Subject: Robot to move totes between racks and feed points

Hello,

We build storage and line-feeding systems for factories, and our machine-builder customers want a mobile robot to go with them. It should fetch totes from racks, carry several at once and hand them over at feed points. We expect to take 300 a year.

The totes are ribbed Euro totes, 600 x 400 x 240 mm, up to 30 kg each. The robot has to carry six at a time, 180 kg in all. In the racks they stand lengthwise, with the near end 20 mm behind the rack's face, 80 mm free on each side and 100 mm free behind. Shelves lie between 450 and 1,950 mm above the floor. Bringing one tote from a shelf to its place on board should take no more than 20 s.

Aisles are 1,000 mm wide, and at crossings the robot must turn on the spot within a 2,100 mm circle. Sprinkler pipes hang at 2,800 mm. Empty, it may weigh 400 kg. The halls are dry and heated, with smooth floors, ramps of 5 % and printed position codes on a 1 m grid.

It should travel at 1.5 m/s. People walk in the same aisles, so it must come to rest within 2 m of the point where it first detects someone ahead, fully laden. ISO 3691-4 applies. Our docks charge at 48 V, and our timetable assumes 7 hours between charges at a mean draw of 250 W.

We know you as a sheet-metal and welding shop with some turning and milling. A run of this size will bear one or two dedicated tools, no more, so please plan around that.

Regards

# The design

**Six totes in a one-metre aisle**

The totes settle the layout. If I carry them low, in two layers of three, they take 1,200 mm of length and a turning handler takes about 860 mm more. At 900 mm wide, that makes a diagonal of about 2.25 m, which is outside the 2.1 m circle. So I stack them. Five trays hang on one side of a fixed mast, and a picker that lifts, turns and reaches carries the sixth tote on the other side. The covers are then 1,640 mm long.

The tray pitch is 400 mm. A tote takes 240 mm, and the next tray's beam hangs 76 mm below its own load surface, which leaves 84 mm. The lowest tray is at 460 mm and the highest at 2,060 mm. The mast can therefore be fixed and still pass under the pipes, and I need no telescoping stage.

The lift covers 400 to 2,200 mm at 0.5 m/s. A ballscrew would be 2.1 m long. With 20 mm diameter and 10 mm lead it would have to turn at 3,000 rpm, and its critical speed is below 1,000. Two 30 mm steel-corded toothed belts have no such limit. I allow 75 kg for carriage and picker and 30 kg for the tote: 105 x 9.81 = 1,030 N. The 750 W motor with a 25:1 reducer and 32-tooth pulleys gives 1,300 N rated. Its brake holds the load: 4.5 N m x 25 / 0.0407 m = 2,760 N.

The picker's axis stands 470 mm from the mast. About 80 kg there makes 80 x 9.81 x 0.47 = 369 N m. Each column is an aluminium box, 65 x 160 mm. Counting only the 5 mm end walls, I = 2 x 325 x 77.5² = 3.9 million mm⁴. Both columns together then lean 369,000 x 2,000² / (2 x 69,000 x 7.8 million) = 1.4 mm at the top of the lift. The feet and the sideways sway will add to that, and I have to measure them.

**Getting hold of a ribbed tote**

Suction on the near face would leak at the ribs. I use two telescopic arms that pass beside the tote, with a finger at each tip that turns in behind it. In the rack the arms need 56 mm beside the tote, out of the 80 mm available.

Each arm has a fixed, a middle and a front section on miniature rails. One belt pulls the middle section 425 mm. A second loop, clamped to the fixed and front sections, doubles that to 850 mm. The fingers then stand 1,165 mm from the aisle's middle, and the tote's far end lies at 1,120 mm. At full stroke the flared tips end 84 mm behind the tote.

The trays are open toward the picker, so a 6 mm sill with a 25° ramp keeps a tote on board in a hard stop. Drawing 30 kg up that ramp at a friction of 0.4 takes about 235 N: half the weight climbs, half drags, and the fingers pull 70 mm up. The reach drive gives 200 N rated and 300 N peak at the fingers, so this is a short overload. I limit the pull to 250 N toward the trays, where the robot pulls against itself, and to 150 N toward a rack. At the top of the lift, 150 N x 2.27 m / 0.62 m shifts 550 N from one side's castors to the other's. Each side carries about 980 N when empty. A full tote on a level shelf drags with 0.4 x 30 x 9.81 = 118 N, so 150 N still draws it out.

For slewing, a fixed 160-tooth pulley sits on the carriage, and the picker walks round it with a 32-tooth pinion. The 200 W motor with 20:1 gives 55 N m rated. An inertia of about 6 kg m² brought to 90°/s in 0.3 s takes 31 N m. A crossed-roller ring takes the tilting load and leaves a hole for the cables.

**Keeping two wheels on a ramp**

The drive wheels sit at mid-length so that the robot turns on the spot, with four castors at the corners. On a 5 % crest or foot, rigid wheels would be out by 0.05 x 665 / 2 = 17 mm, and the drive would lose its grip. So each drive unit hangs on a swing arm with 20 mm of travel up and 27 mm down. The spring, 29 mm compressed at 60 N/mm, acts on a 95 mm lever against 255 mm: 650 N at the wheel, and about 735 N with the unit's own weight.

My budget is 300 kg empty, but the pieces add up to roughly 349 kg, so I work at 530 kg laden. The ramp takes 260 N and rolling about 100 N. Two motors at 24 N m on wheels of 100 mm radius give 480 N.

Stopping is tighter. A ramp of 1 m/s² needs 530 N. Braking picker-first unloads the tyres by 90/255 of the braking force, so at a friction of 0.4 they give about 515 N, and the castors' drag has to supply the rest. From 1.5 m/s the robot needs 1.13 m. A protective field of 1.7 m leaves 0.38 s for the reaction. Stiffer springs would grip better, but they would take weight off the castors, which hold the mast upright in a side pick.

**One die, and sheet for the rest**

The columns get the one dedicated tool, an extrusion die. At 600 columns a year it pays, because the profile brings the recess for the steel guide track and four screw ports with it. Welded steel boxes of that length would warp under the tracks.

The frame is laser-cut and folded S235 with some square tube, welded. The swing arms are S355. Outer covers are thin folded sheet: aluminium on the flanks, decks and picker, steel at the chassis's ends and on the mast. Trays are folded steel on welded brackets. A bracket carries 44 N m at its root. Its two 1.5 mm legs alone, 68 mm high, see 19 MPa. The picker's base and arms are aluminium plate and sheet. Pins, hubs and bearing blocks are turned or milled.

I buy the servo gearmotors, castors, absorbers, slew ring, rails, belts, scanners and battery.

Fixed wiring climbs inside the columns. An energy chain behind the left column feeds the carriage. From there the leads lie in a flat spiral under the slew ring and go up through it. A small chain beside each arm feeds its finger.

For assembly the frame comes first, then drive units from below, electrics and battery. The mast is joined in a jig with both shafts and the carriage between the columns. The lift bearings are pressed onto the shafts on the bench and slide into their blocks, so no pressing force passes through the balls. Then follow the mast on its feet, slew ring, picker, trays and covers. For service the battery lifts out once the lift is raised and the picker deck and straps are off, and each lift belt has its own tension screw. While the battery comes out, only the motor's brake would hold the carriage above the fitter. So before the deck comes off, two 12 mm steel pins from the box are pushed through the columns from outside, and the carriage is lowered onto them. Its underside then stands 940 mm above the floor. Each pin takes 75 x 9.81 / 2 = 368 N at 17.5 mm from the column's inner wall, which bends it with 38 MPa. A key switch frees the wheel brakes from a standby battery. If it stayed on, the robot would roll away on a ramp, so it springs back as soon as it is let go. It sits in the band at the tray end, where one pushes, because in the flank the hand would be 90 mm from the racks. At 296 mm above the floor one has to stoop for it. The key stands out 26 mm, so it must be taken out before the robot travels.

**Against the brief**

- Six totes, 180 kg: met by layout. I estimate the worst castor at 190 kg when another hangs free, and at up to 246 kg in a side pick, against a rating of 350 kg, still to be tested.
- Shelves from 450 to 1,950 mm: met, 400 to 2,200 mm. Rack clearances: met, with the robot centred in the aisle. That leaves 24 mm beside the arms and 16 mm behind their tips, and I have to work out the stopping error against both.
- Feed points: not shown. The lift serves 400 to 2,200 mm, but I have to ask for their height and free space.
- 20 s a tote: four arm strokes 5.7 s, fingers 0.6 s, slew 1 s, lift 3.2 s and ramps 2.4 s make 13 s. To be tested.
- Aisle: met, 904 mm over the corner scanners' fenders, so only 48 mm a side for steering errors, to be tested. Turning circle: met, 1,845 mm over the bumpers. Height: met, 2,505 mm over the antenna.
- Mass: about 349 kg against 400 kg, to be weighed.
- 1.5 m/s: the motors reach it at 2,870 rpm, but on the level it still hangs on the measured grip. Missed down a 5 % ramp, with 1.2 m/s. Climbing ramps: met on paper.
- Stop within 2 m: on the level 1.7 m on paper, with no reserve of grip below a friction of 0.4. Dust or a wet patch would break it. To be tested first. Missed at full speed down a 5 % ramp: there (515 + 100 - 260) / 530 = 0.67 m/s² is left, which makes about 2.25 m, so the robot has to slow to 1.2 m/s before it goes down, from which it stops in 1.5 m. The safety controller must cap the speed, level and downhill, at what still stops within the field on the slipperiest patch measured in the halls, which may cost some of the 1.5 m/s. So far it reads only the wheels and can't tell a ramp, so it also needs a safe slope signal.
- Floor codes: a camera between the wheels looks down through a 64 mm hole. Whether it still catches a code after a metre's drift depends on the codes' size, which I have to ask for.
- 7 hours at 48 V: 48 x 50 / 250 = 9.6 h with a new pack. At 80 % capacity, where packs are commonly retired, 7.7 h remain if the pack can be drained completely. The 7 h take 91 % of that, so they are met when new but not shown at the end. I need the usable share from the pack's maker, or a larger pack. A 42 Ah pack would be down to 6.5 h by then. The 50 Ah pack weighs about 26 kg and, at 480 mm long, still fits between the inner webs. The 250 W itself is to be tested. The charging socket sits in the tray end. Its relay needs a 24 V pilot signal, so the docks' contacts have to be agreed with the buyer.
- ISO 3691-4: three laser scanners, an ultrasonic sensor, safety edges and two stop buttons feed a safety controller. Still to be assessed. Nobody can step aside in the aisle: the standard asks for 500 mm beside the robot, or a marked hazard zone with rules that may lower the speed. The buyer has to say how people are kept clear.
- Dedicated tools: met, one die.

The model that follows has no slope signal yet. It has the holes for the two carriage pins, but the pins must still be added. Before release I have to:

1. choose a slope sensor that can tell a ramp from the robot's own braking, since a plain inclinometer takes 1 m/s² for a slope of 10 %;
2. measure the grip and set the cap.

design.py (build123d, millimetres) builds the pieces and their assembly, and ends with product, the parts list, where each made piece names the folder of its shop programs. Part 1 of 6:

FILE: design.py
"""Warehouse tote handling robot: a driven chassis, a fixed mast with five trays, and a picker that lifts, slews and reaches."""

import math
from functools import cache

from build123d import *


# x runs across, y along the travel with the trays toward -y, z up; the origin lies on the floor between the drive wheels.
X, Y, Z = Vector(1, 0, 0), Vector(0, 1, 0), Vector(0, 0, 1)
SIDES = (-1, 1)  # left, right
CUT = Mode.SUBTRACT
CLEAR = {3: 3.4, 4: 4.5, 5: 5.5, 6: 6.6, 8: 9, 10: 11}  # clearance holes, ISO 273 medium
PITCH = {3: 0.5, 4: 0.7, 5: 0.8, 6: 1, 8: 1.25, 10: 1.5, 12: 1, 20: 1.5}  # M12 x 1 and M20 x 1.5 for the barrel sensor and the panel sockets
SLIP = 0.03  # a reamed hole over or under its pin
LEAD_IN, SHAFT_LEAD_IN, EDGE_BREAK = 0.8, 0.5, 0.3

# Chassis covers
HALF_WIDTH = 410
HALF_LENGTH = 820
CORNER, CORNER_R = 50, 20
SKIN, DECK_T = 1.5, 2
GROUND_GAP, SIDE_GAP = 30, 65
SKIRT_TOP, BAND_TOP = 232, 332
SEAM_Y, BAND_Y, CAP_Y = 560, -710, -790
SHOULDER_X, SHOULDER_TOP = 333, 505
SHOULDER_SLOPE = (-420, -215)
NOTCH_W, NOTCH_Z = 72, 205
LAMP_X, LAMP_Z, LAMP_L, LAMP_H = 240, 213, 170, 10
SOCKET_Z, SOCKET_W, SOCKET_H = 112, 44, 70
BUTTON_X, BUTTON_Z, BUTTON_D = (105, 135), 283, 16
SONAR_Z, SONAR = 174, (48, 24, 14)  # an ultrasonic sensor under the notch sees what lies below the scanner's plane
BUMPER_L, BUMPER_H, BUMPER_LEAD_X = 690, 20, 150
BUMPER_T, BUMPER_END_R = 45, 25  # the safety edges lead at both ends, and give far enough for a stop from creep speed
DECK_EDGE = -38  # the lift guard ends here, clear of the picker's sweep
SCANNER_HALF, SCAN_H, SCAN_SLIT, SCAN_SLIT_Y = 30, 63, 30, 750  # a scanner's half width, its beam's height over its foot, and the gap that the beam leaves by
SCAN_Z = (SKIRT_TOP + SCAN_SLIT / 2, 150)  # the beam at the tray end; and at the picker end's corners
CORNER_SCANNER = (HALF_WIDTH, HALF_LENGTH - CORNER)  # from here a scanner sees the picker end and a whole flank
CORNER_GAP_Y, CORNER_GAP_TOP, SCAN_SLIT_X = 722, 180, 180  # frame and skirt are cut back round it
SWITCH_Y, ISOLATOR_Z = -450, 112  # main switch in the right flank, under the beam
RELEASE_X, RELEASE_Z = -120, 296  # brake release in the tray end's band, over the beam

# Welded frame
PAN_T, BULK_T, WEB_T, PAD_T, CASTOR_PAD_T = 2, 4, 5, 10, 8
PAN_TOP = GROUND_GAP + PAN_T
FRAME_TOP = SKIRT_TOP - DECK_T
WEB_X = (280, 280 + WEB_T)
RIM_X = (HALF_WIDTH - SKIN - WEB_T, HALF_WIDTH - SKIN)
RIM_BOTTOM, RIM_END, RIM_EAR, RIM_TAB = 68, 760, (-400, 325), (-190, 298)
BULK_Y, BULK_LIP = (555, 555 + BULK_T), 597
BRIDGE_Y = (-350, 120)
ARCH_HALF, ARCH_TOP = 58, 172
TYRE_WINDOW = ((296, 372), (-40, 40))  # the tyre rises into the wheel bridge here
WHEEL_GUARD_T, WHEEL_GUARD = 2, [(-205, 165), (-205, 130), (-150, 130), (-49, 218)]  # y and z of a trough that leads the mast's cables over the tyre
BRACE, BRACE_WALL = 30, 2  # the square tube of the bumper beams and the deck's bearers
BEARER_Y, DECK_FLANGE = (95, RIM_END - BRACE / 2), 20
STRUT_X, STRUT_T, STRUT_H = 200, 4, 20
RAIL_W, RAIL_T = 30, 8
PANEL_RAILS, BATTERY_RAILS = (-520, -150), (130, 490)
RAIL_TOP = PAN_TOP + RAIL_T
PANEL_T = 5
PANEL_TOP = RAIL_TOP + PANEL_T
BATTERY, BATTERY_SOCKET_X = (480, 320, 160), (-40, 40)  # its data and power sockets
BATTERY_Y = sum(BATTERY_RAILS) / 2
STRAP_X, STRAP_W, STRAP_T, STRAP_PAD_T = 150, 30, 2, 3

# Wheels and suspension
TRACK, WHEEL_D, WHEEL_W = 680, 200, 50
AXLE_Z = WHEEL_D / 2
CASTOR_X, CASTOR_Y, CASTOR_H, CASTOR_D, CASTOR_TRAIL = 310, 665, 128, 100, 38
CASTOR_HOLES, CASTOR_PLATE = (80, 60), (100, 85, 4)
CASTOR_TREAD, CASTOR_HUB, CASTOR_AXLE, CASTOR_FORK_T, CASTOR_HEAD = 40, 45, 12, 4, 14
CASTOR_PAD_END = 730
ARM_X = (288, 300)
PIVOT, EYE = (255, 90), (255, 185)  # y and z of the swing arm's pin and absorber eye; on so long an arm, braking takes little load off the wheel
ARM_HEAD, ARM_WAIST, ARM_STOP_Y = 66, 18, (5, 97)  # the arm's edges over and under the axle, and where the stops meet them
SWING = (-4.5, 6)  # degrees: the wheel rises 20 mm and drops 27; the crest and the foot of a 5 % ramp take 17 mm each
PIN_D, HUB_D, HUB_BORE, HUB_L, BUSH_L, BUSH_FLANGE = 20, 40, 24, 113.5, 20, 2
HUB_X = (WEB_X[1] + RIM_X[0] - HUB_L) / 2
KEEPER_T = 4
ABSORBER_L, ABSORBER_EYE_W = 150, 24
ABSORBER_BASE = (EYE[0] + ABSORBER_L, EYE[1])
ABSORBER_PIN_D, CLEVIS_T, ABSORBER_LUG_T, ABSORBER_LUG_R = 10, 8, 10, 16  # each eye lies between two cheeks
ABSORBER_WALL_Y, ABSORBER_WALL_Z = (ABSORBER_BASE[0] + 20, ABSORBER_BASE[0] + 28), (150, 225)
HUB_GEAR_D, HUB_GEAR_FLANGE, HUB_GEAR_PCD, HUB_GEAR_BACK = 90, 8, 106, 45
WHEEL_SEAT, WHEEL_WEB, WHEEL_PCD = 35, 10, 50

# Mast; v is measured along y from its middle
MAST_Y = -85
COLUMN_X, COLUMN_Z = (335, 400), (FRAME_TOP + PAD_T, 2485)
COLUMN_MID = sum(COLUMN_X) / 2
COLUMN_HALF, RECESS_HALF, RECESS_X = 80, 44, 349
COLUMN_WALL, COLUMN_END_WALL, COLUMN_PAD = 3, 5, 8
PORT_RELIEF = 19  # room for the heads of the screws in the ports
PORTS = [(COLUMN_MID, -69), (COLUMN_MID, 69), (389, -35), (389, 35)]
WIRE_X = 386  # cables climb the columns here
FOOT_V, FOOT_BOLT_V, FOOT_DOWEL_V, FOOT_BOLT_X = (-245, 160), (-220, -130, 141), (-233, 141), 19
FOOT_CHEEK_T, FOOT_CHEEK_TOP = 6, 420
TIE_T = 10
HOOD_TOP_HALF, HOOD_HALF, HOOD_KNEE, HOOD_BOTTOM = 210, 262, 2440, 2396
TOP_LAMP_L = 300
GUIDE_W, GUIDE_T, GUIDE_L, GUIDE_PITCH, GUIDE_HOLES, GUIDE_HOLE_V = 29.5, 13.5, 2056, 155, 14, -7  # ground from a 30 x 14 bar
BOX_X, BOX_Z, BOX_DEPTH, BOX_BASE_T, STOP_Z = (276, 402), (1080, 1206), 59.5, 3, 1175
BOX_BOLTS = 42  # the lower two carry the screws in the housing's front
LIMIT_X, LIMIT_Z, LIMIT_SOCKET_Z = 350, (545, 2295), (620, 2220)  # the flag reaches each sensor 60 mm before the buffers, and covers it from there on

# Energy chain of the lift, behind the left column
CHAIN_W, CHAIN_H, CHAIN_R, CHAIN_L, CHAIN_END_L = 36, 23, 48, 1080, 40
CHAIN_GUIDE_W, CHAIN_GUIDE_H, CHAIN_GUIDE_T, CHAIN_GUIDE_Z = 45, 25, 3, (330, 1300)
CHAIN_X = CHAIN_GUIDE_W / 2 - COLUMN_X[1]
CHAIN_V = [COLUMN_HALF + CHAIN_GUIDE_T + CHAIN_H / 2 + k * 2 * CHAIN_R for k in range(2)]  # the fixed run and the moving run
CHAIN_FIXED_Z, CHAIN_MOVING_Z = 1260, -45  # middles of its ends; the second from the picker's load surface, under the arms
CHAIN_SOCKET_Z, CHAIN_PLUG_TURN = (1420, 1465, 1510), 45  # angled plugs keep the fixed leads close to the column, out of the carriage's way

# Trays and totes; heights are measured from a tray's surface
LEVELS = [460 + 400 * k for k in range(5)]
LOADED = (0, 2, 3)
BEAM_H, BEAM_W, BEAM_WALL, BEAM_END_T, BEAM_BOLTS = 80, 30, 2, 5, 108
SILL_H, SILL_FOOT, SILL_END, SILL_RAMP = 6, -90.5, -30, 25  # a ramped sill keeps the tote on its tray
LIP_DROP, LEAD_ANGLE = 11, 20  # the tray's lip and the wear strips' tips lead a tote up
BEAM_V, BEAM_Z = -COLUMN_HALF + BEAM_W / 2, SILL_H - SKIN - BEAM_H / 2
BEAM_SHIM_T = 1  # picked to suit at each level, so that no beam draws the columns in
TRAY_HALF, TRAY_RIM = 215, 25
TRAY_END, TRAY_RIM_END, TRAY_SENSOR_V, TRAY_SOCKET_Z = -684, -94, -655, -113  # the sensor sees a tote only when it is right home
BRACKET_X, BRACKET_W, BRACKET_T, BRACKET_DROP, BRACKET_L, BRACKET_SLOPE = 122, 60, 1.5, 70, 600, 5  # the channel is wide enough for the punch
VENT_L = 44
TOTE = (400, 600, 240)  # Euro footprint

# Toothed belts: pitch, back outside the pitch line, land inside it, tooth depth, tooth width at root and tip
HTD8, HTD5 = (8, 1.55, 0.69, 3.2, 4.8, 2.8), (5, 1.17, 0.57, 1.95, 2.8, 1.4)

# Lift
LIFT_BELT_X, LIFT_BELT_W = 290, 30
LIFT_TEETH, LIFT_CENTRES, LIFT_SHAFT_Z, LIFT_SHAFT_D = 32, 2152, 280, 25
LIFT_R = LIFT_TEETH * HTD8[0] / math.tau
SHAFT_LEVELS = (LIFT_SHAFT_Z, LIFT_SHAFT_Z + LIFT_CENTRES)
LIFT_RANGE = (400, 2200)  # heights of the picker's load surface
LIFT_RATIO, LIFT_GEAR, LIFT_NECK, LIFT_GEAR_HOLES = 25, 84, 60, (104, 56)
BLOCK_HALF, BLOCK_Y, BLOCK_T, BLOCK_HOLES = 42, (-30, 34), 27, (66, 32)
BUFFER_V, BUFFER_PAD = 29, (24, 26, 6)  # the buffers stand beside the guide tracks, and meet pads on the carriage
LIFT_BEARING = (25, 47, 12)  # 6005
LIFT_END_ROOM = 0.5  # behind each outer ring, so that the columns never clamp a shaft through its bearings
LIFT_HUB_L, LIFT_KEY_X = 14, 283

# Carriage; heights are measured from the picker's load surface
CHEEK_X, CHEEK_Z = (323, 333), (-46, 158)
ROLLER_D, ROLLER_W, ROLLER_GAP, ROLLER_STUD, ROLLER_STUD_L, ROLLER_COLLAR = 26, 12, 0.6, 10, 23, 13  # KR26 and KRE26
ROLLER_THREAD_L = 12
ROLLER_Z = (-24, 136)
ROLLER_V = (GUIDE_W + ROLLER_D) / 2
LUG_W, LUG_H = 22, 28
SIDE_ROLLER_X, SIDE_ROLLER_Z = RECESS_X - GUIDE_T - ROLLER_D / 2, (CHEEK_Z[0] - LUG_H / 2, CHEEK_Z[1] + LUG_H / 2)
LIFT_CLAMP_Z, LIFT_CLAMP, LIFT_CLAMP_HOLES = (92, 20), (58, 56, 18), (36, 47)  # seven teeth on each end of the belt; a screw draws the lower clamp up
TENSION_DEPTH, TENSION_THREAD, TENSION_TRAVEL = 12, 32, (-3, 9)
BELT_LUG_T, BELT_LUG_Z = 6, (-14, 126)
TUBE_W, TUBE_H, TUBE_WALL, TUBE_WIRE_X = 60, 40, 3, -278
FLAG_T, FLAG_W, FLAG_Z, FLAG_GAP = 5, 30, (85, 155), 4
PAN_HALF = 80  # the slew leads lie coiled on this pan

# Slew
SLEW_Y = 385
SLEW_V = SLEW_Y - MAST_Y
TUBE_V = (85, SLEW_V - 105, SLEW_V + 105)
BASE_Z = (-82, -72)
SLEW_BORE, SLEW_OD, SLEW_B, SLEW_ROLLERS, SLEW_PCI, SLEW_PCO, SLEW_SINK = 90, 210, 25, 147.5, 112, 187, 8.6
SLEW_HUB_T, SLEW_HUB_D, SLEW_HUB_BORE, SLEW_HUB_PILOT = 4, 134, 60, 80
SEAT_TOP = BASE_Z[0] - SLEW_HUB_T - SLEW_B
SEAT_SKIM, SEAT_SKIM_D = 0.5, 256  # the seat is milled flat after welding
SEAT_FACE = SEAT_TOP + SEAT_SKIM
TUBE_TOP = SEAT_FACE - PAD_T
RING_TEETH, PINION_TEETH, SLEW_BELT_TEETH, SLEW_BELT_W, RING_H, RING_PCD = 160, 32, 250, 15, 17, 230
RING_R, PINION_R = (n * HTD5[0] / math.tau for n in (RING_TEETH, PINION_TEETH))
RING_OD, RING_GROOVE, RING_GROOVE_DEPTH = 253.5, 3, 2.2  # HTD 5M
SLEW_RANGE, SLEW_RATIO, SLEW_GEAR, SLEW_GEAR_L, SLEW_GEAR_HOLES = 95, 20, 62, 70, 49.5
DOG_R, DOG_ANGLE = 150, 108
STOP_BLOCK_W, STOP_BLOCK_END, STOP_BLOCK_T = 40, -160, 20
GUARD_HALF, GUARD_FLANGE, GUARD_Y, GUARD_Z = 85, 20, (215, 406), -117.5

# Picker; x and y are measured from the slew axis, heights from the load surface
PICKER_HALF, PICKER_TOP = 274.5, 280
PICKER_FRONT, PICKER_REAR, HOOD_WALL_Y = -312, 330, 333
HOOD_R, HOOD_CENTRE = 450, -26.5
FLOOR_HALF, FLOOR_T, STRIP_X, STRIP_W, STRIP_T, STRIP_SINK, FLOOR_POST_Y = 224, 2, 150, 30, 5, 0.5, (-335, -160, 20, 225)
NOSE_HALF, NOSE_Y, STRIP_KNEE, STRIP_TIP, STRIP_BEND_R = 172, -357, -362, -385, 40  # the nose reaches toward tray and rack, inside the rear cover's sweep
FLOOR_UNDER = -STRIP_T - FLOOR_T
FLOOR_WING = (256, -250)  # half width and end of the wings that cover the reach idlers

# Telescopic arms
STROKE = 850
TOTE_Y, TOTE_SLACK = SLEW_Y - STROKE, 14  # the fingers shut so far behind a tote that lies against its tray's end
GUIDE_H, ARM_RAIL_W, RAIL_H, RAIL_L, RAIL_Y, RAIL_Z, RAIL_PITCH = 16, 15, 10, 610, 12, 140, 40  # size 15 miniature rail
SLIDER_L, SLIDER_W, SLIDER_HOLES, SLIDER_Y = 42, 32, (20, 25), (161, 288)
FRONT_X = (218, 221)
MIDDLE_X = (FRONT_X[1] + GUIDE_H, FRONT_X[1] + GUIDE_H + 8)
FIXED_X = (MIDDLE_X[1] + GUIDE_H, MIDDLE_X[1] + GUIDE_H + 6)
FRONT_Z, MIDDLE_Z, FIXED_TOP = (30, 192), (110, 170), 200
MIDDLE_Y, TIP_Y = (-304, 322), -314
FLARE_Y, FLARE_L, FLARE_ANGLE, FLARE_Z = -326, 32, 30, 160  # the tips steer a tote that stands aside
REACH_BUFFER_Y, REACH_BUFFER_Z = (-295, 319), 125  # beside the rail, where the carriages' end caps meet them
RAIL_PIN_D, RAIL_PIN_L, RAIL_PIN_PROUD, RAIL_PIN_Y = 3, 8, 2, (-240, 225)  # each rail lies on two pins
ARM_DOWEL_D, ARM_DOWEL_L, ARM_DOWEL_Y = 5, 16, (-230, 250)
FINGER_CHAIN_W, FINGER_CHAIN_H, FINGER_CHAIN_R, FINGER_CHAIN_X, FINGER_CHAIN_END_L = 12, 10, 28, 229, 20
FINGER_CHAIN_Y = (-215, 240, 262)  # fixed end, moving end and bend
SHELF_X, SHELF_Y, SHELF_TOP = (206, 220, 235.5), (-246, 300), 27
FRONT_FLANGE_X, FRONT_FLANGE_Y, FRONT_FLANGE_Z = 254, (-268, 225), 199
REACH_SHAFT_Y, REACH_SHAFT_Z, REACH_SHAFT_D, REACH_SHAFT_HALF = 270, -40, 15, 259
REACH_TEETH, REACH_CENTRES, REACH_BELT_X, REACH_BELT_W = 30, 530, 213, 15
REACH_R = REACH_TEETH * HTD5[0] / math.tau
REACH_RATIO, REACH_GEAR, REACH_NECK, REACH_GEAR_HOLES = 25, 60, 45, (76, 40)
REACH_HUB_L, REACH_KEY_X, FLANGE_BOLTS = 8, 209, 53
LEG_Y, REACH_CLAMP, REACH_CLAMP_HOLES = 215, (55, 30, 7), (42, 23)  # five teeth on each end of the belt
REACH_BELT_TOP = REACH_SHAFT_Z + REACH_R + HTD5[1]
LOOP_TEETH, LOOP_Y, LOOP_W, LOOP_X, LOOP_Z = 16, (-283, 307), 9, sum(MIDDLE_X) / 2, MIDDLE_Z[1] + 7.5
LOOP_CLAMP, LOOP_CLAMP_HOLES, LOOP_SPACER_T, LOOP_CLAMP_Y = (30, 24, 7), (20, 17), 6, (250, -225)
PUSHER_Y, PUSHER_Z = (301, 321), (40, 110)
FINGER_X, FINGER_Z, FINGER_Y, FINGER_L, FINGER_W, FINGER_T = 233.5, 70, -315, 85, 18, 6
FORK_L, FORK_BACK, FORK_FRONT, FORK_PLAY, FORK_HOLES = 50, 13, 12, 0.25, 36  # the fork takes the finger's pull off the servo's shaft
BOARD, BOARD_HOLES, BOARD_POST = (100, 70, 1.6), (90, 60), 8
BOARD_PLUGS = {1: (-30, -29), 2: (-10, -29), 3: (10, -29), 4: (30, -29), 5: (-33, 29), 6: (-21, 29), 7: (2, 29), 8: (28, 29), 10: (-11, 19)}  # bus, lamp outputs, inputs, analogue input

# Servo motors: flange, length of the stator housing, of the brake and of the encoder
MOTOR_200, MOTOR_400, MOTOR_750 = (60, 65, 35, 25), (60, 85, 35, 25), (80, 100, 40, 25)
WHEEL_RATIO = 20

# Cased electrical units: length, width, height
UNITS = {"Servo drive": (135, 85, 38), "Controller": (170, 120, 55), "Safety relay": (100, 45, 110), "Converter 24 V": (150, 70, 38),
         "Converter 12 V": (70, 55, 25), "Contactor": (60, 60, 70), "Fuse holder": (90, 35, 35), "Fuse block": (90, 35, 35),
         "Power distributor": (100, 60, 40), "Charge relay": (40, 32, 40), "Sensor box": (100, 28, 18), "Ultrasonic monitor": (90, 28, 44), "Standby battery": (130, 28, 80),
         "Picker servo drive": (100, 70, 28), "Picker terminal block": (80, 30, 22), "Picker camera": (44, 30, 40), "Distance sensor": (24, 30, 34)}
EAR, PLUG_H = 14, 8
EAR_T = dict.fromkeys(UNITS, 3) | {"Charge relay": 4, "Sensor box": 4, "Ultrasonic monitor": 4}  # these stand over the floor rails, and their screws end inside the panel
PLUGS = dict.fromkeys(UNITS, 4) | {"Power distributor": 6, "Sensor box": 6}


# ---------------------------------------------------------------- modelling aids

def at(point, way, across=None):
    """A place whose z points along way."""
    return Plane(point, x_dir=across, z_dir=way).location


def grid(a, b):
    return [(i * a / 2, j * b / 2) for i in SIDES for j in SIDES]


def ring(pcd, count, start=0):
    return [(pcd / 2 * math.cos(a), pcd / 2 * math.sin(a)) for a in (math.radians(start + 360 * k / count) for k in range(count))]


def around(middle, size):
    return middle - size / 2, middle + size / 2


def across(axis, span):
    """The sketch plane square to an axis, from which an extrusion covers span. Its coordinates are y z, x z or x y."""
    return Plane.YZ.offset(min(span)) if axis is X else Plane.XZ.offset(-max(span)) if axis is Y else Plane.XY.offset(min(span))


def outline(plane, corners):
    """A closed outline; a third number rounds that corner."""
    with BuildSketch(plane) as sketch:
        with BuildLine():
            Polyline([c[:2] for c in corners], close=True)
        make_face()
        for radius in {c[2] for c in corners if len(c) > 2 and c[2]}:
            spots = [Vector(c[:2]) for c in corners if c[2:] == (radius,)]
            fillet([v for v in sketch.vertices() if any((Vector(v) - s).length < 1e-6 for s in spots)], radius)
    return sketch.sketch


def slab(axis, span, corners, mode=Mode.ADD):
    plane = across(axis, span)
    extrude(outline(plane, corners), abs(span[1] - span[0]), dir=plane.z_dir, mode=mode)


def frame(u, v, r=0):
    return [(u[0], v[0], r), (u[1], v[0], r), (u[1], v[1], r), (u[0], v[1], r)]


def windows(axis, span, r, *boxes):
    for u, v in boxes:
        slab(axis, span, frame(u, v, r), CUT)


def slots(axis, span, spots, length, width, turn=0, mode=CUT):
    plane = across(axis, span)
    with BuildSketch(plane) as sketch:
        with Locations(*spots):
            SlotOverall(length, width, rotation=turn)
    extrude(sketch.sketch, abs(span[1] - span[0]), dir=plane.z_dir, mode=mode)


def folded(axis, span, points, t, r=None):
    """A folded strip: points run along one face, the sheet lies to their left, and r is the inside radius of its bends."""
    r, points = r or t, [Vector(p) for p in points]
    ways = [(b - a).normalized() for a, b in zip(points, points[1:])]
    near, far = [], []
    for p, a, b in zip(points, ways[:1] + ways, ways + ways[-1:]):
        q, turn = p + Z.cross(a + b) * (t / (1 + a.dot(b))), a.cross(b).Z
        radii = (0, 0) if abs(turn) < 1e-9 else (r + t, r) if turn > 0 else (r, r + t)
        near.append((p.X, p.Y, radii[0]))
        far.append((q.X, q.Y, radii[1]))
    slab(axis, span, near + far[::-1])


def block(x, y, z, mode=Mode.ADD):
    with Locations((sum(x) / 2, sum(y) / 2, sum(z) / 2)):
        Box(abs(x[1] - x[0]), abs(y[1] - y[0]), abs(z[1] - z[0]), mode=mode)


def rods(places, d, span, mode=Mode.ADD):
    with Locations(*[p * Pos(0, 0, sum(span) / 2) for p in places]):
        Cylinder(d / 2, abs(span[1] - span[0]), mode=mode)


def holes(places, d, depth):
    rods(places, d, (-depth, 0), CUT)


def countersinks(places, d, sunk=0):
    """For ISO 10642 heads, which lie so far under the face."""
    with Locations(*[p * Pos(0, 0, sunk) for p in places]):
        Cone(d / 2, 1.12 * d + sunk, 0.62 * d + sunk, align=(Align.CENTER, Align.CENTER, Align.MAX), mode=CUT)


def turned(*profile, mode=Mode.ADD):
    revolve(outline(Plane.XZ, profile), Axis.Z, mode=mode)


def hexagon(flats, span, mode=Mode.ADD):
    slab(Z, span, ring(flats / math.cos(math.pi / 6), 6), mode)


def thread(place, d, span, male=False, pitch=None):
    ends = [tuple((place * Pos(0, 0, z)).position) for z in span]
    return {"male": male, "d": d, "pitch": pitch or PITCH[d], "from": ends[0], "to": ends[1]}


def twin(span):
    """Places for a flat piece that is drawn on the right between two x, and stands on the left too."""
    return [Pos(-sum(span), 0, 0), Pos()]


def flipped(z):
    """Places for a piece that is drawn on the right, and is turned over about the height z for the left."""
    return [Pos(0, 0, 2 * z) * Rot(0, 180, 0), Pos()]


def swung(middle):
    """Places for a piece that is drawn on the right about this y, and is turned round for the left."""
    return [Pos(0, 2 * middle, 0) * Rot(0, 0, 180), Pos()]


def local(origin, places):
    return [origin.inverse() * p for p in places]


HERE = [Pos()]
MAST = Pos(0, MAST_Y, 0)
CARRIAGE = Pos(0, MAST_Y, LEVELS[0])
PICKER = Pos(0, SLEW_Y, LEVELS[0])
ENDS = [Rot(0, 0, 180), Pos()]  # tray end, picker end

PLACES = {}  # where the copies of each piece stand; left before right
SCREWS = {}  # standard, thread and length of each kind of screw


def screws(name, standard, d, length, places, origin=Pos()):
    """Lists a kind of screw, and gives its places back for the holes."""
    SCREWS[name], PLACES[name] = (standard, d, length), [origin * p for p in places]
    return places


def right(places):
    return places[len(places) // 2:]


CAP, BUTTON, SUNK, SET = "ISO4762", "ISO7380", "ISO10642", "ISO4026"


# ---------------------------------------------------------------- standard parts

@cache
def make_screw(standard, d, length):
    key = {3: 2.5, 4: 3, 5: 4, 6: 5, 8: 6, 10: 8}[d] if standard == CAP else d / 2 if standard == SET else {3: 2, 4: 2.5, 5: 3, 6: 4, 8: 5, 10: 6}[d]
    lead = min(0.12 * d, 0.6)
    shank = [(d / 2, lead - length), (d / 2 - lead, -length), (0, -length)]
    with BuildPart() as screw:
        if standard == CAP:
            r, top = {3: 5.5, 4: 7, 5: 8.5, 6: 10, 8: 13, 10: 16}[d] / 2, d
            turned((0, top), (r - 0.08 * d, top), (r, 0.9 * d), (r, 0), (d / 2, 0), *shank)
        elif standard == BUTTON:
            r, top = (1.9 if d < 6 else 1.75) * d / 2, 0.55 * d
            turned((0, top), (0.4 * d, top), (0.75 * r, 0.65 * top), (r, 0.15 * top), (r, 0), (d / 2, 0), *shank)
        elif standard == SUNK:
            top = 0
            turned((0, 0), (1.12 * d, 0), (d / 2, -0.62 * d), *shank)
        else:
            top = 0
            turned((0, 0), (d / 2, 0), *shank)
        hexagon(key, (top - 0.4 * d, top), CUT)
    return screw.part


# Nuts: thread, width across the flats and height
STOP_NUT, ROLLER_NUT, SENSOR_NUT, BUTTON_NUT = (10, 16, 8.4), (ROLLER_STUD, 16, 5), (12, 18, 6), (BUTTON_D, 19, 5)
WASHERS = {5: (5.3, 10, 1), 6: (6.4, 12, 1.6), 8: (8.4, 16, 1.6), 10: (10.5, 20, 2)}  # ISO 7089: bore, outside and thickness


@cache
def make_nut(d, flats, height):
    with BuildPart() as nut:
        hexagon(flats, (0, height))
        holes([Pos(0, 0, height)], d, height)
    return nut.part


@cache
def make_lock_nut():  # ISO 7040 M8
    with BuildPart() as nut:
        hexagon(13, (0, 6.8))
        turned((0, 6.8), (6.1, 6.8), (6.1, 9.2, 0.9), (0, 9.2))
        holes([Pos(0, 0, 9.2)], 8, 9.2)
    return nut.part


@cache
def make_sleeve(bore, d, length, chamfer_size=0.0):
    with BuildPart() as sleeve:
        rods(HERE, d, (0, length))
        if chamfer_size:
            chamfer(sleeve.edges().filter_by(GeomType.CIRCLE), chamfer_size)
        if bore:
            rods(HERE, bore, (0, length), CUT)
    return sleeve.part


@cache
def make_standoff(d, length, stud):
    with BuildPart() as standoff:
        hexagon({3: 5.5, 4: 7, 5: 8}[d], (0, length))
        rods(HERE, d, (-stud, 0))
        holes([Pos(0, 0, length)], d, min(length - 1, 10))
    return standoff.part


def standoff_threads(d, length, stud):
    return [thread(Pos(), d, (0, -stud), True), thread(Pos(), d, (length, length - min(length - 1, 10)))]


@cache
def make_buffer(d, height, m, stud):
    with BuildPart() as buffer:
        rods(HERE, d, (0, height))
        fillet(buffer.edges().sort_by(Axis.Z)[-1], 1)
        rods(HERE, m, (-stud, 0))
    return buffer.part


LIFT_BUFFER = (25, 40, 6, 8)  # diameter, height, thread and length of the stud

# Stops that are struck from the side are rubber bushes on a steel sleeve, which a screw clamps: screw, sleeve, outside and length
SWING_STOP, BIG_STOP, SMALL_STOP = (10, 20, 32, 20), (10, 14, 20, 20), (4, 7, 14, 10)


def make_stop_sleeve(m, sleeve, d, length):
    return make_sleeve(m + 0.2, sleeve, length)


@cache
def make_stop_rubber(m, sleeve, d, length):
    with BuildPart() as rubber:
        turned(*frame((sleeve / 2, d / 2), (1, length - 1)))
    return rubber.part


LEAD_BUSH = (9, 11, 7)  # bore, outside and length of the flush bush for the lamp's and the antenna's leads
STOP_BUSH, FLOOR_BUSH, TUBE_BUSH, BUMPER_BUSH = (11, BOX_BASE_T + COLUMN_END_WALL), (7, FLOOR_T), (22, TUBE_WALL), (7, BRACE_WALL)  # grommets: hole and wall

# Round connectors: coupling thread, mounting thread and its length, width across the flats, the plug's diameter and length
M12_PLUG, M8_PLUG = (12, 20, 5, 24, 20, 45), (8, 12, 7, 14, 10, 30)
SOCKET_FLANGE, COUPLING_L = 4, 8
ELBOW_Z, ELBOW_L = SOCKET_FLANGE + 27, 29  # an angled plug's arm: its height over the panel, and its length


@cache
def make_panel_socket(d, mount, mount_l, flats, plug_d, plug_l):
    with BuildPart() as socket:
        rods(HERE, mount, (-mount_l, 0))
        hexagon(flats, (0, SOCKET_FLANGE))
        rods(HERE, d, (SOCKET_FLANGE, SOCKET_FLANGE + COUPLING_L))
    return socket.part


@cache
def make_cable_plug(d, mount, mount_l, flats, plug_d, plug_l):
    """It is drawn screwed onto its socket."""
    r, mouth, floor, end = plug_d / 2, SOCKET_FLANGE + 1, SOCKET_FLANGE + COUPLING_L, SOCKET_FLANGE + plug_l
    with BuildPart() as plug:
        turned((d / 2, mouth), (r, mouth), (r, 0.7 * end), (0.6 * r, end), (0, end), (0, floor), (d / 2, floor))
    return plug.part


@cache
def make_angled_plug(d, mount, mount_l, flats, plug_d, plug_l):
    """It is drawn screwed onto its socket, and its lead leaves toward +x."""
    r, mouth, floor = plug_d / 2, SOCKET_FLANGE + 1, SOCKET_FLANGE + COUPLING_L
    with BuildPart() as plug:
        turned((d / 2, mouth), (r, mouth), (r, mouth + 14), (r - 0.5, mouth + 14), (r - 0.5, ELBOW_Z + r, 1), (0, ELBOW_Z + r), (0, floor), (d / 2, floor))
        rods([at((0, 0, ELBOW_Z), X)], plug_d - 4, (0, ELBOW_L))
    return plug.part


CLIP_H = 4  # from the foot of a clip to the middle of its lead


@cache
def make_cable_clip():
    """Its foot lies on z = 0, and the lead runs along x."""
    with BuildPart() as clip:
        slab(Z, (0, 1.5), frame(around(0, 12), around(0, 12), 2))
        slab(X, around(0, 8), [(-3.5, 0), (3.5, 0), (3.5, CLIP_H + 3.5, 3), (-3.5, CLIP_H + 3.5, 3)])
        rods([at((0, 0, CLIP_H), X)], 4.4, around(0, 8), CUT)
    return clip.part


@cache
def make_cable_bush(hole, wall):
    r = hole / 2
    with BuildPart() as bush:
        turned((r - 1, 1.5, 1), (r + 1.5, 1.5), (r + 1.5, 0), (r, 0), (r, -wall), (r - 1, -wall))
    return bush.part


KEYS = {25: (8, 7, 4), 15: (5, 5, 3), 14: (5, 5, 3)}  # DIN 6885: width, height and depth in the shaft


@cache
def make_key(shaft, length):
    """It lies along the shaft's z, on its +y side."""
    w, h, deep = KEYS[shaft]
    with BuildPart() as key:
        slots(Y, (shaft / 2 - deep, shaft / 2 - deep + h), [(0, 0)], length, w, 90, Mode.ADD)
    return key.part


def keyed_bore(shaft, span):
    w, h, deep = KEYS[shaft]
    rods(HERE, shaft + SLIP, span, CUT)
    block(around(0, w + SLIP), (0, shaft / 2 - deep + h + 0.3), span, CUT)


BARREL_L, FLAT_SENSOR = 35, (40, 26, 12)
FLAT_SENSOR_HOLES = [Pos(x, 0, 7) for x in (3, 14)]


@cache
def make_barrel_sensor():
    """Its face lies on z = 0 and looks along +z."""
    with BuildPart() as sensor:
        turned((0, 0), (5.5, 0), (6, -0.5), (6, 5 - BARREL_L), (4, 5 - BARREL_L), (4, -BARREL_L), (0, -BARREL_L))
    return sensor.part


@cache
def make_flat_sensor():
    """Its back lies on z = 0, and its lead leaves toward +x."""
    length, width, height = FLAT_SENSOR
    with BuildPart() as sensor:
        slab(Z, (0, height), frame(around(0, length), around(0, width), 2))
        holes(FLAT_SENSOR_HOLES, CLEAR[3], height)
        rods(FLAT_SENSOR_HOLES, 6, (0, height), CUT)
    return sensor.part


# ---------------------------------------------------------------- belts and pulleys

def tooth_points(form, grow=0.0):
    """A tooth as distances along the pitch line and heights over it."""
    pitch, back, land, depth, root, tip = form
    return [(-root / 2 - grow, -land), (-tip / 2 - grow, -land - depth - 2 * grow), (tip / 2 + grow, -land - depth - 2 * grow), (root / 2 + grow, -land)]


@cache
def make_belt(form, width, teeth_1, teeth_2, centres, toothed=True):  # belts cut from the roll end under a clamp, and are drawn closed there
    """Wheel 1 turns about z, wheel 2 lies along +x; a tooth stands where the upper run leaves wheel 1."""
    pitch, back, land = form[:3]
    r1, r2 = teeth_1 * pitch / math.tau, teeth_2 * pitch / math.tau
    a = math.asin((r1 - r2) / centres)
    run, wrap = centres * math.cos(a), r2 * (math.pi - 2 * a)
    length = 2 * run + wrap + r1 * (math.pi + 2 * a)

    def spot(s, h):
        s %= length
        if s < run:
            return (r1 + h) * math.sin(a) + s * math.cos(a), (r1 + h) * math.cos(a) - s * math.sin(a)
        if s < run + wrap:
            return centres + (r2 + h) * math.sin(a + (s - run) / r2), (r2 + h) * math.cos(a + (s - run) / r2)
        if s < 2 * run + wrap:
            x, y = spot(2 * run + wrap - s - 1e-9, h)
            return x, -y
        return (r1 + h) * math.sin(a - (length - s) / r1), (r1 + h) * math.cos(a - (length - s) / r1)

    def loop(h):
        p, q = spot(0, h), spot(run, h)
        with BuildLine() as line:
            Line(p, q)
            ThreePointArc(q, (centres + r2 + h, 0), (q[0], -q[1]))
            Line((q[0], -q[1]), (p[0], -p[1]))
            ThreePointArc((p[0], -p[1]), (-r1 - h, 0), p)
        return line.wire()

    inside = Wire.make_polygon([spot(k * pitch + u, h) for k in range(round(length / pitch)) for u, h in tooth_points(form)]) if toothed else loop(-land)  # the doubling loop's teeth are left out
    with BuildPart() as belt:
        extrude(Face(loop(back), [inside]).moved(Pos(0, 0, -width / 2)), width, dir=Z, clean=False)
    return belt.part


def toothed_rim(form, teeth, face, flange):
    """The teeth and both flanges of a pulley about z, with a groove toward +y."""
    r = teeth * form[0] / math.tau
    slab(Z, around(0, face), [((r + h) * math.sin((k * form[0] + u) / r), (r + h) * math.cos((k * form[0] + u) / r)) for k in range(teeth) for u, h in tooth_points(form, 0.1)])
    rods([Pos(0, 0, s * (face + flange) / 2) for s in SIDES], round(2 * r + 2.5 * form[1] + 1), around(0, flange))


# form, teeth, width between the flanges, flange thickness, hub diameter and length, bore, set screw
LIFT_PULLEY = (HTD8, LIFT_TEETH, LIFT_BELT_W + 4, 2, 50, LIFT_HUB_L, LIFT_SHAFT_D, 5)
REACH_PULLEY = (HTD5, REACH_TEETH, REACH_BELT_W + 2, 1.5, 33, REACH_HUB_L, REACH_SHAFT_D, 5)
SLEW_PINION = (HTD5, PINION_TEETH, SLEW_BELT_W + 2, 1.5, 33, 8, 14, 5)
SET_L = 8


def set_screw_place(pulley):
    form, teeth, face, flange, hub, hub_l, bore, m = pulley
    return at((0, -bore / 2 - SET_L, -face / 2 - flange - hub_l / 2), -Y)


def set_screw_thread(pulley):
    return [thread(set_screw_place(pulley), pulley[7], (pulley[4] / 2 - pulley[6] / 2 - SET_L, -SET_L))]


@cache
def make_pulley(pulley):
    """The belt's middle lies on z = 0, the hub toward -z, the keyway toward +y."""
    form, teeth, face, flange, hub, hub_l, bore, m = pulley
    with BuildPart() as wheel:
        toothed_rim(form, teeth, face, flange)
        rods(HERE, hub, (-face / 2 - flange - hub_l, -face / 2))
        keyed_bore(bore, around(0, 4 * face))
        rods([set_screw_place(pulley)], m, (-SET_L - 1, hub), CUT)
    return wheel.part


@cache
def make_idler_wheel(teeth, face, bearing):
    with BuildPart() as wheel:
        toothed_rim(HTD5, teeth, face, 1)
        rods(HERE, 0.7 * bearing + 0.1, around(0, 2 * face), CUT)
        rods(HERE, bearing + 0.1, around(0, 6.2), CUT)
    return wheel.part


@cache
def make_idler_sleeve(screw, bearing, length, throw=0, head=0):
    """The inner rings of an idler's bearings, with their balls as one ridge. An eccentric one is turned by its hexagon head."""
    with BuildPart() as sleeve:
        rods(HERE, 0.7 * bearing, (0, length))
        rods(HERE, bearing, around(length / 2, 6))
        if head:
            hexagon(11, (length - 1, length + head))
        rods([Pos(-throw, 0, 0)], screw + 0.1, (0, length + head), CUT)
    return sleeve.part


def belt_clamp(form, belt_width, size, hole_grid, m, depth):
    """A toothed plate. Its rims lie on z = 0, and the belt runs along x in the channel between them."""
    length, width, t = size
    groove = round(form[4] + 0.2)
    with BuildPart() as clamp:
        block(around(0, length), around(0, width), (-t, 0))
        block(around(0, length), around(0, belt_width + 1), (-depth, 0), CUT)
        slots(Z, (-depth - form[3] - 0.15, 0), [(x, 0) for x in clamp_grooves(form, length)], belt_width + groove, groove, 90)
        holes([Pos(x, y, 0) for x, y in grid(*hole_grid)], m, t)
    return clamp.part


def clamp_grooves(form, length):
    count = int((length - form[0]) / form[0] / 2)
    return [k * form[0] for k in range(-count, count + 1)]


# ---------------------------------------------------------------- servo motors and cased units

def motor_length(motor):
    return sum(motor[1:])


@cache
def make_motor(motor):
    """The stator housing, with its flange on z = 0 and its power socket toward +y."""
    side, length = motor[:2]
    with BuildPart() as housing:
        slab(Z, (-length, 0), frame(around(0, side), around(0, side), 3))
        corners = [Pos(x, y, -8) for x, y in ring(side * 7 / 6, 4, 45)]
        slots(Z, (-length, -8), [(x, y) for x, y in ring(side * 4 / 3, 2, 45)], side / 3, 10, 45)
        slots(Z, (-length, -8), [(x, y) for x, y in ring(side * 4 / 3, 2, 135)], side / 3, 10, 135)
        rods(corners, 7, (-4, 0))
        turned((0, 0), (7.1, 0), (7.1, -10), (0.28 * side, -10), (0.28 * side, 8 - length), (4.1, 8 - length), (4.1, -length), (0, -length), mode=CUT)
        block((-9, 9), (side / 2, side / 2 + 12), (8 - length, 28 - length))
    return housing.part


@cache
def make_rotor(motor, pinion):
    """Shaft and magnets, with the reducer's sun pinion at the front."""
    side, length, brake, encoder = motor
    with BuildPart() as rotor:
        rear = -length - brake - 8
        turned((0, pinion), (7, pinion), (7, -10.2), (0.27 * side, -10.2), (0.27 * side, 8.2 - length), (4, 8.2 - length), (4, rear), (0, rear))
    return rotor.part


@cache
def make_brake(motor):
    side, length, brake, encoder = motor
    with BuildPart() as case:
        rods(HERE, side - 2, (-length - brake, -length))
        rods(HERE, 8.2, (-length - brake, -length), CUT)
    return case.part


@cache
def make_encoder(motor):
    side, end = motor[0], -motor_length(motor)
    with BuildPart() as cap:
        rods(HERE, side - 6, (end, end + motor[3]))
        fillet(cap.edges().sort_by(Axis.Z)[0], 4)
        block((-7, 7), (0, side / 2 + 8), (end + 6, end + 20))
        holes([Pos(0, 0, end + motor[3])], 8.2, 9)
    return cap.part


@cache
def make_angle_reducer(size, neck, side, height, hole_grid, m, shaft):
    """The output runs along x, the motor sits toward -y, and the foot lies height under the axis."""
    with BuildPart() as housing:
        slab(Y, around(0, size), frame(around(0, size), around(0, size), 4))
        block(around(0, hole_grid[0] + 2.5 * m), around(0, size), (-height, m - height))
        rods([at((0, 0, 0), -Y)], side - 4, (size / 2, size / 2 + neck - 8))
        slab(Y, (-size / 2 - neck, 8 - size / 2 - neck), frame(around(0, side), around(0, side), 3))
        rods([at((0, 0, 0), X)], 1.6 * shaft + 0.2, around(0, size), CUT)
        rods([at((0, 0, 0), X)], size - 13.8, around(0, 20.2), CUT)
        rods([at((0, 0, 0), -Y)], 14.2, (0, size / 2 + neck), CUT)
        holes([Pos(x, y, m - height) for x, y in grid(*hole_grid)], CLEAR[m], m)
    return housing.part


@cache
def make_hollow_output(size, shaft):
    """A keyed sleeve along z that carries the crown wheel."""
    with BuildPart() as output:
        rods(HERE, 1.6 * shaft, around(0, size + 2))
        rods(HERE, size - 14, around(0, 20))
        keyed_bore(shaft, around(0, 2 * size))
    return output.part


def unit_screws(name, place):
    return [place * Pos(s * (UNITS[name][0] + EAR) / 2, 0, EAR_T[name]) for s in SIDES]


def plug_x(name, k):
    return ((k + 0.5) / PLUGS[name] - 0.5) * UNITS[name][0]


@cache
def make_unit(name, fins=False):
    """A cased unit with two ears, and a row of keyed plugs on its top."""
    length, width, height = UNITS[name]
    with BuildPart() as case:
        slab(Z, (0, height), frame(around(0, length), around(0, width), 3))
        slab(Z, (0, EAR_T[name]), frame(around(0, length + 2 * EAR), around(0, 20), 3))
        holes(unit_screws(name, Pos()), CLEAR[4], EAR_T[name])
        if fins:
            with Locations(*[(0, s * y, height) for s in SIDES for y in range(14, width // 2 - 4, 7)]):
                Box(length, 4, 16, mode=CUT)
        with Locations(*[(plug_x(name, k), 0, height + PLUG_H / 2) for k in range(PLUGS[name])]):
            Box(0.8 * length / PLUGS[name], 14, PLUG_H)
    return case.part


@cache
def make_eye(name):
    """A cased sensor with two ears that looks along -y."""
    length, width, height = UNITS[name]
    with BuildPart() as case:
        slab(Y, around(0, width), frame(around(0, length), (0, height), 2))
        slab(Z, (0, EAR_T[name]), frame(around(0, length + 2 * EAR), around(0, 20), 3))
        holes(unit_screws(name, Pos()), CLEAR[4], EAR_T[name])
        rods([at((0, -width / 2, height * 0.6), -Y)], length / 2, (0, 5))
    return case.part


@cache
def make_lamp(length):
    """A strip lamp that lies along x behind a wall on y = 0, its lens in a slit toward -y."""
    with BuildPart() as lamp:
        block(around(0, length + 16), (0, 10), around(0, LAMP_H + 10))
        slots(Y, (-SKIN, 0), [(0, 0)], length - 0.6, LAMP_H - 0.6, mode=Mode.ADD)
    return lamp.part


BOARD_POSTS = [Pos(x, y, 0) for x, y in grid(*BOARD_HOLES)]


@cache
def make_io_board():
    with BuildPart() as board:
        slab(Z, (0, BOARD[2]), frame(around(0, BOARD[0]), around(0, BOARD[1]), 3))
        rods(BOARD_POSTS, 3.2, (0, BOARD[2]), CUT)
    return board.part


# ---------------------------------------------------------------- welded frame

SKIRT_SCREW_Z = (100, 205)
END_SKIRT_SCREWS = [at((s * HALF_WIDTH, y, z), s * X) for s in SIDES for y in (590, 695) for z in SKIRT_SCREW_Z]
screws("End skirt screw", BUTTON, 5, 8, [end * p for end in ENDS for p in END_SKIRT_SCREWS])
SIDE_SKIRT_SCREWS = screws("Side skirt screw", BUTTON, 5, 8, [at((s * HALF_WIDTH, y, z), s * X) for s in SIDES for y in (-530, -115, 115, 530) for z in SKIRT_SCREW_Z])
BAND_SCREWS = screws("Band screw", BUTTON, 5, 8, [at((s * HALF_WIDTH, -735, z), s * X) for s in SIDES for z in (255, 305)])
SHOULDER_SCREWS = screws("Shoulder screw", BUTTON, 5, 8, [at((s * HALF_WIDTH, y, 280), s * X) for s in SIDES for y in (-680, -430, RIM_TAB[0])])
DECK_X, DECK_HOLE_Y = 305, 582
DECK_POSTS = [Pos(s * DECK_X, y, FRAME_TOP) for s in SIDES for y in (-DECK_HOLE_Y, -200)]
DECK_POST_L = BAND_TOP - DECK_T - FRAME_TOP
DECK_POST = (5, DECK_POST_L, 8)
TRAY_DECK_SCREWS = screws("Tray deck screw", BUTTON, 5, 8, [p * Pos(0, 0, DECK_POST_L + DECK_T) for p in DECK_POSTS])
LIFT_GUARD_POSTS = [Pos(x, MAST_Y + v, FRAME_TOP) for x, v in grid(480, 64)]
LIFT_GUARD_SCREWS = screws("Lift guard screw", BUTTON, 5, 10, [p * Pos(0, 0, DECK_POST_L + 2 * DECK_T) for p in LIFT_GUARD_POSTS])
PICKER_DECK_SCREWS = screws("Picker deck screw", BUTTON, 5, 8, [Pos(s * DECK_X, y, SKIRT_TOP) for y in (BEARER_Y[0], DECK_HOLE_Y) for s in SIDES])
CASTORS = [Pos(s * CASTOR_X, e * CASTOR_Y, CASTOR_H) for e in SIDES for s in SIDES]
CASTOR_SCREWS = screws("Castor screw, thread lock", CAP, 8, 12, [c * at((x, y, -CASTOR_PLATE[2]), -Z) for c in CASTORS for x, y in grid(*CASTOR_HOLES)])
CASTOR_PAD_TOP, SCANNER_BRACKET_T = CASTOR_H + CASTOR_PAD_T, 5
SCANNER_FOOT_SCREWS = [Pos(s * 18, 702, CASTOR_PAD_TOP + SCANNER_BRACKET_T) for s in SIDES]
screws("Scanner bracket screw", CAP, 6, 12, SCANNER_FOOT_SCREWS, ENDS[0])
KEEPER_SCREWS = screws("Keeper screw", CAP, 5, 10, [at((s * (WEB_X[0] - KEEPER_T), PIVOT[0] + k * 14, PIVOT[1] + 19), -s * X) for s in SIDES for k in SIDES])
ISOLATOR = at((RIM_X[1], SWITCH_Y, ISOLATOR_Z), X, Y)
RELEASE = at((RELEASE_X, -HALF_LENGTH, RELEASE_Z), -Y, X)
ISOLATOR_NECK, ISOLATOR_DEPTH, ISOLATOR_HOLES = 50, 55, [Pos(x, y, 0) for x, y in grid(52, 52)]

ISOLATOR_SCREWS = screws("Isolator screw", BUTTON, 4, 12, [ISOLATOR * p for p in ISOLATOR_HOLES])
RELEASE_NECK, RELEASE_DEPTH, RELEASE_HOLES = 26, 62, [Pos(x, y, 0) for x, y in grid(36, 36)]
RELEASE_SCREWS = screws("Brake release screw", BUTTON, 4, 8, [RELEASE * p for p in RELEASE_HOLES])
STOP_HEIGHTS = (AXLE_Z + ARM_HEAD + SWING_STOP[2] / 2, AXLE_Z - ARM_WAIST - SWING_STOP[2] / 2)
STOP_SPOTS = [Vector(PIVOT) + (Vector(y, z) - Vector(PIVOT)).rotate(Axis.Z, end) for y, z, end in zip(ARM_STOP_Y, STOP_HEIGHTS, SWING)]  # over the risen arm, under the hanging one
SWING_STOPS = [at((s * WEB_X[1], p.X, p.Y), s * X) for s in SIDES for p in STOP_SPOTS]
screws("Swing stop screw", BUTTON, 10, 35, [p * Pos(0, 0, SWING_STOP[3]) for p in SWING_STOPS])
BUMPER_Y, BUMPER_Z = HALF_LENGTH - SKIN, GROUND_GAP + BUMPER_H / 2  # the beam's face, and the safety edge's middle
BUMPER_LEAD = [at((BUMPER_LEAD_X, BUMPER_Y, BUMPER_Z), Y)]
BUMPER_HOLES = [at((x, BUMPER_Y - BRACE_WALL, BUMPER_Z), -Y) for x in (-320, -110, 110, 320)]
screws("Bumper screw", BUTTON, 4, 8, [end * p for end in ENDS for p in BUMPER_HOLES])
PIVOT_LINE = [at((HALF_WIDTH, *PIVOT), X)]
FOOT_SCREWS = screws("Foot screw", CAP, 10, 20, [Pos(s * COLUMN_MID + k * FOOT_BOLT_X, MAST_Y + v, COLUMN_Z[0]) for s in SIDES for k in SIDES for v in FOOT_BOLT_V])
FOOT_DOWELS = [Pos(s * COLUMN_MID, MAST_Y + v, COLUMN_Z[0]) for s in SIDES for v in FOOT_DOWEL_V]
PORT_SCREWS = screws("Column screw", BUTTON, 10, 35, [at((s * x, MAST_Y + v, FRAME_TOP), -Z) for s in SIDES for x, v in PORTS])
COLUMN_WIRE_HOLE = [Pos(378, MAST_Y, COLUMN_Z[0])]
LIFT_GEAR_SCREWS = screws("Lift reducer screw", CAP, 8, 20, [Pos(x, MAST_Y + y, FRAME_TOP + 8) for x, y in grid(*LIFT_GEAR_HOLES)])
CAMERA_SCREWS = screws("Floor camera screw", BUTTON, 4, 8, [at((x, y, GROUND_GAP), -Z) for x, y in grid(74, 74)])
PANEL_SCREWS = screws("Panel screw", CAP, 6, 12, [Pos(s * STRAP_X, y, PANEL_TOP) for s in SIDES for y in PANEL_RAILS])
STRAP_SCREWS = screws("Strap screw", CAP, 6, 8, [Pos(s * STRAP_X, y, RAIL_TOP + STRAP_T) for s in SIDES for y in BATTERY_RAILS])

PLACES |= {"Floor pan": HERE, "Inner web": twin(WEB_X), "Outer web": twin(RIM_X), "Bulkhead": ENDS, "Castor bridge": ENDS,
           "Wheel bridge": flipped(FRAME_TOP - PAD_T / 2), "Drive seat": HERE, "Absorber wall": twin((WEB_X[1], RIM_X[0])),
           "Floor rail": [Pos(0, y, PAN_TOP) for y in PANEL_RAILS + BATTERY_RAILS], "Wheel guard": twin((WEB_X[1], RIM_X[0])), "Bumper beam": ENDS,
           "Bumper strut": [end * p for end in ENDS for p in twin(around(STRUT_X, STRUT_T))], "Middle bearer": HERE, "Deck bearer": HERE,
           "Bumper cable bush": [end * at((BUMPER_LEAD_X, BUMPER_Y - BRACE, BUMPER_Z), -Y) for end in ENDS]}


@cache
def make_floor_pan():
    with BuildPart() as pan:
        block(around(0, 2 * WEB_X[1]), around(0, 2 * BULK_Y[1]), (GROUND_GAP, PAN_TOP))
        windows(Z, (GROUND_GAP, PAN_TOP), 10, *[((s * 95, s * HALF_WIDTH), around(0, 2 * ARCH_HALF)) for s in SIDES])  # the drive motors come in from below
        windows(Z, (GROUND_GAP, PAN_TOP), 20, ((-240, 240), (PANEL_RAILS[0] + 35, PANEL_RAILS[1] - 35)))  # the panel sheds its heat through here
        holes([Pos(0, 0, PAN_TOP)], 64, PAN_T)
        holes(CAMERA_SCREWS, CLEAR[4], PAN_T)
    return pan.part


@cache
def make_inner_web():
    end, under = BULK_Y[0], FRAME_TOP - PAD_T
    with BuildPart() as web:
        slab(X, WEB_X, [(-end, PAN_TOP), (-ARCH_HALF, PAN_TOP), (-ARCH_HALF, ARCH_TOP, 30), (ARCH_HALF, ARCH_TOP, 30), (ARCH_HALF, PAN_TOP), (end, PAN_TOP), (end, FRAME_TOP),
                        (BRIDGE_Y[1], FRAME_TOP), (BRIDGE_Y[1], under), (BRIDGE_Y[0], under), (BRIDGE_Y[0], FRAME_TOP), (-end, FRAME_TOP)])
        windows(X, WEB_X, 20, ((-525, -350), (62, 195)), ((-322, -230), (62, 190)), ((-203, -90), (58, 105)), ((130, 205), (70, 195)), ((305, 420), (62, 140)), ((455, 525), (62, 200)))
        windows(X, WEB_X, 8, ((WHEEL_GUARD[1][0] + WHEEL_GUARD_T, WHEEL_GUARD[2][0]), (WHEEL_GUARD[1][1] + WHEEL_GUARD_T, 195)))  # the mast's cables
        holes(PIVOT_LINE, PIN_D, HALF_WIDTH)
        holes(right(KEEPER_SCREWS), 5, 10)
        slots(X, WEB_X, [(EYE[0] - 1, EYE[1])], 44, 26)  # room for the absorber pins' nuts
        holes([at((WEB_X[1], *ABSORBER_BASE), X)], 26, WEB_T)
        holes(right(SWING_STOPS), 10.5, WEB_T)  # ISO 273 fine
    return web.part


@cache
def make_outer_web():
    with BuildPart() as web:
        slab(X, RIM_X, [(-RIM_END, RIM_BOTTOM, 5), (CORNER_GAP_Y, RIM_BOTTOM, 5), (CORNER_GAP_Y, CORNER_GAP_TOP, 5), (RIM_END, CORNER_GAP_TOP, 5), (RIM_END, FRAME_TOP),
                        *[(RIM_TAB[0] + y, z, 5) for y, z in ((20, FRAME_TOP), (20, RIM_TAB[1]), (-20, RIM_TAB[1]), (-20, FRAME_TOP))], (RIM_EAR[0], FRAME_TOP, 5), (*RIM_EAR, 5), (-RIM_END, RIM_EAR[1], 5)])
        windows(X, RIM_X, 15, ((-395, -140), (92, 195)), ((-90, 90), (92, 183)), ((135, 210), (92, 195)), ((450, 510), (92, 205)), ((-675, -612), (155, 210)), ((612, 675), (155, 210)))
        windows(X, RIM_X, 15, ((-665, -445), (232, 310)), ((-745, -710), (155, 235)))  # ear and tip carry only covers
        slab(X, RIM_X, [(PIVOT[0] + y, z, 10) for y, z in ((-20, 130), (35, 130), (35, 92), (165, 92), (165, 208), (-20, 208))], CUT)  # the absorber's pins are fitted through here
        holes([at((RIM_X[1], STOP_SPOTS[0].X, STOP_SPOTS[0].Y), X)], 14, WEB_T)  # for a key to the upper stop's screw
        holes([ISOLATOR], ISOLATOR_NECK + 2, WEB_T)
        holes(ISOLATOR_SCREWS, CLEAR[4], WEB_T)
        holes(PIVOT_LINE, PIN_D, HALF_WIDTH)
        holes([p for p in PLACES["End skirt screw"] + SIDE_SKIRT_SCREWS + BAND_SCREWS + SHOULDER_SCREWS if p.position.X > 0], 5, 8)
    return web.part


@cache
def make_bulkhead():
    with BuildPart() as wall:
        folded(X, around(0, 2 * RIM_X[0]), [(BULK_LIP, FRAME_TOP), (BULK_Y[0], FRAME_TOP), (BULK_Y[0], PAN_TOP)], BULK_T)
        for s in SIDES:
            block((s * WEB_X[1], s * HALF_WIDTH), BULK_Y, (0, RIM_BOTTOM), CUT)
            windows(Y, BULK_Y, 15, ((s * 25, s * 250), (55, 110)), ((s * 25, s * 250), (152, 198)), ((s * 305, s * 380), (152, 198)))
        holes([Pos(s * DECK_X, DECK_HOLE_Y, FRAME_TOP) for s in SIDES], 5, BULK_T)
    return wall.part


@cache
def make_castor_bridge():
    span = (CASTOR_H, CASTOR_PAD_TOP)
    with BuildPart() as bridge:
        block(around(0, 2 * RIM_X[0]), (BULK_Y[1], CASTOR_PAD_END), span)
        windows(Z, span, 20, ((-248, 248), (0, 686)))
        holes(right(CASTOR_SCREWS), 8, 12)
        holes(SCANNER_FOOT_SCREWS, 6, SCANNER_BRACKET_T + CASTOR_PAD_T)
    return bridge.part


@cache
def make_wheel_bridge():
    span = (FRAME_TOP - PAD_T, FRAME_TOP)
    with BuildPart() as bridge:
        block((WEB_X[0], RIM_X[0]), BRIDGE_Y, span)
        windows(Z, span, 10, ((296, 328), (-330, -222)), TYRE_WINDOW)
        holes(right(FOOT_SCREWS), 10, 2 * PAD_T)
        holes(right(FOOT_DOWELS), 8 - SLIP, 2 * PAD_T)
        rods(right(PORT_SCREWS), PORT_RELIEF, (0, PAD_T), CUT)
        holes(COLUMN_WIRE_HOLE, 30, 2 * PAD_T)
        holes([DECK_POSTS[3], PICKER_DECK_SCREWS[1]], 5, 2 * PAD_T)
    return bridge.part


@cache
def make_drive_seat():
    span = (FRAME_TOP - PAD_T, FRAME_TOP)
    with BuildPart() as seat:
        block(around(0, 2 * WEB_X[0]), around(MAST_Y, 90), span)
        windows(Z, span, 20, *[((s * 85, s * 228), around(MAST_Y, 50)) for s in SIDES])
        holes(LIFT_GEAR_SCREWS, 8, 20)
        holes(LIFT_GUARD_POSTS, 5, PAD_T)
    return seat.part


@cache
def make_absorber_wall():
    with BuildPart() as wall:
        block((WEB_X[1], RIM_X[0]), ABSORBER_WALL_Y, ABSORBER_WALL_Z)
    return wall.part


@cache
def make_floor_rail():
    with BuildPart() as rail:
        block(around(0, 2 * WEB_X[0]), around(0, RAIL_W), (0, RAIL_T))
        holes([Pos(s * STRAP_X, 0, RAIL_T) for s in SIDES], 6, RAIL_T)
    return rail.part


@cache
def make_wheel_guard():
    with BuildPart() as guard:
        folded(X, (WEB_X[1], RIM_X[0]), WHEEL_GUARD, WHEEL_GUARD_T)
    return guard.part


BUMPER_BEAM_AXIS, BEARER_AXES = (BUMPER_Y - BRACE / 2, GROUND_GAP + BRACE / 2), [(y, FRAME_TOP - BRACE / 2) for y in BEARER_Y]


def brace(half, y, z):
    """Adds a length of square tube along x."""
    slab(X, (-half, half), frame(around(y, BRACE), around(z, BRACE), 2 * BRACE_WALL))
    windows(X, (-half, half), BRACE_WALL, (around(y, BRACE - 2 * BRACE_WALL), around(z, BRACE - 2 * BRACE_WALL)))
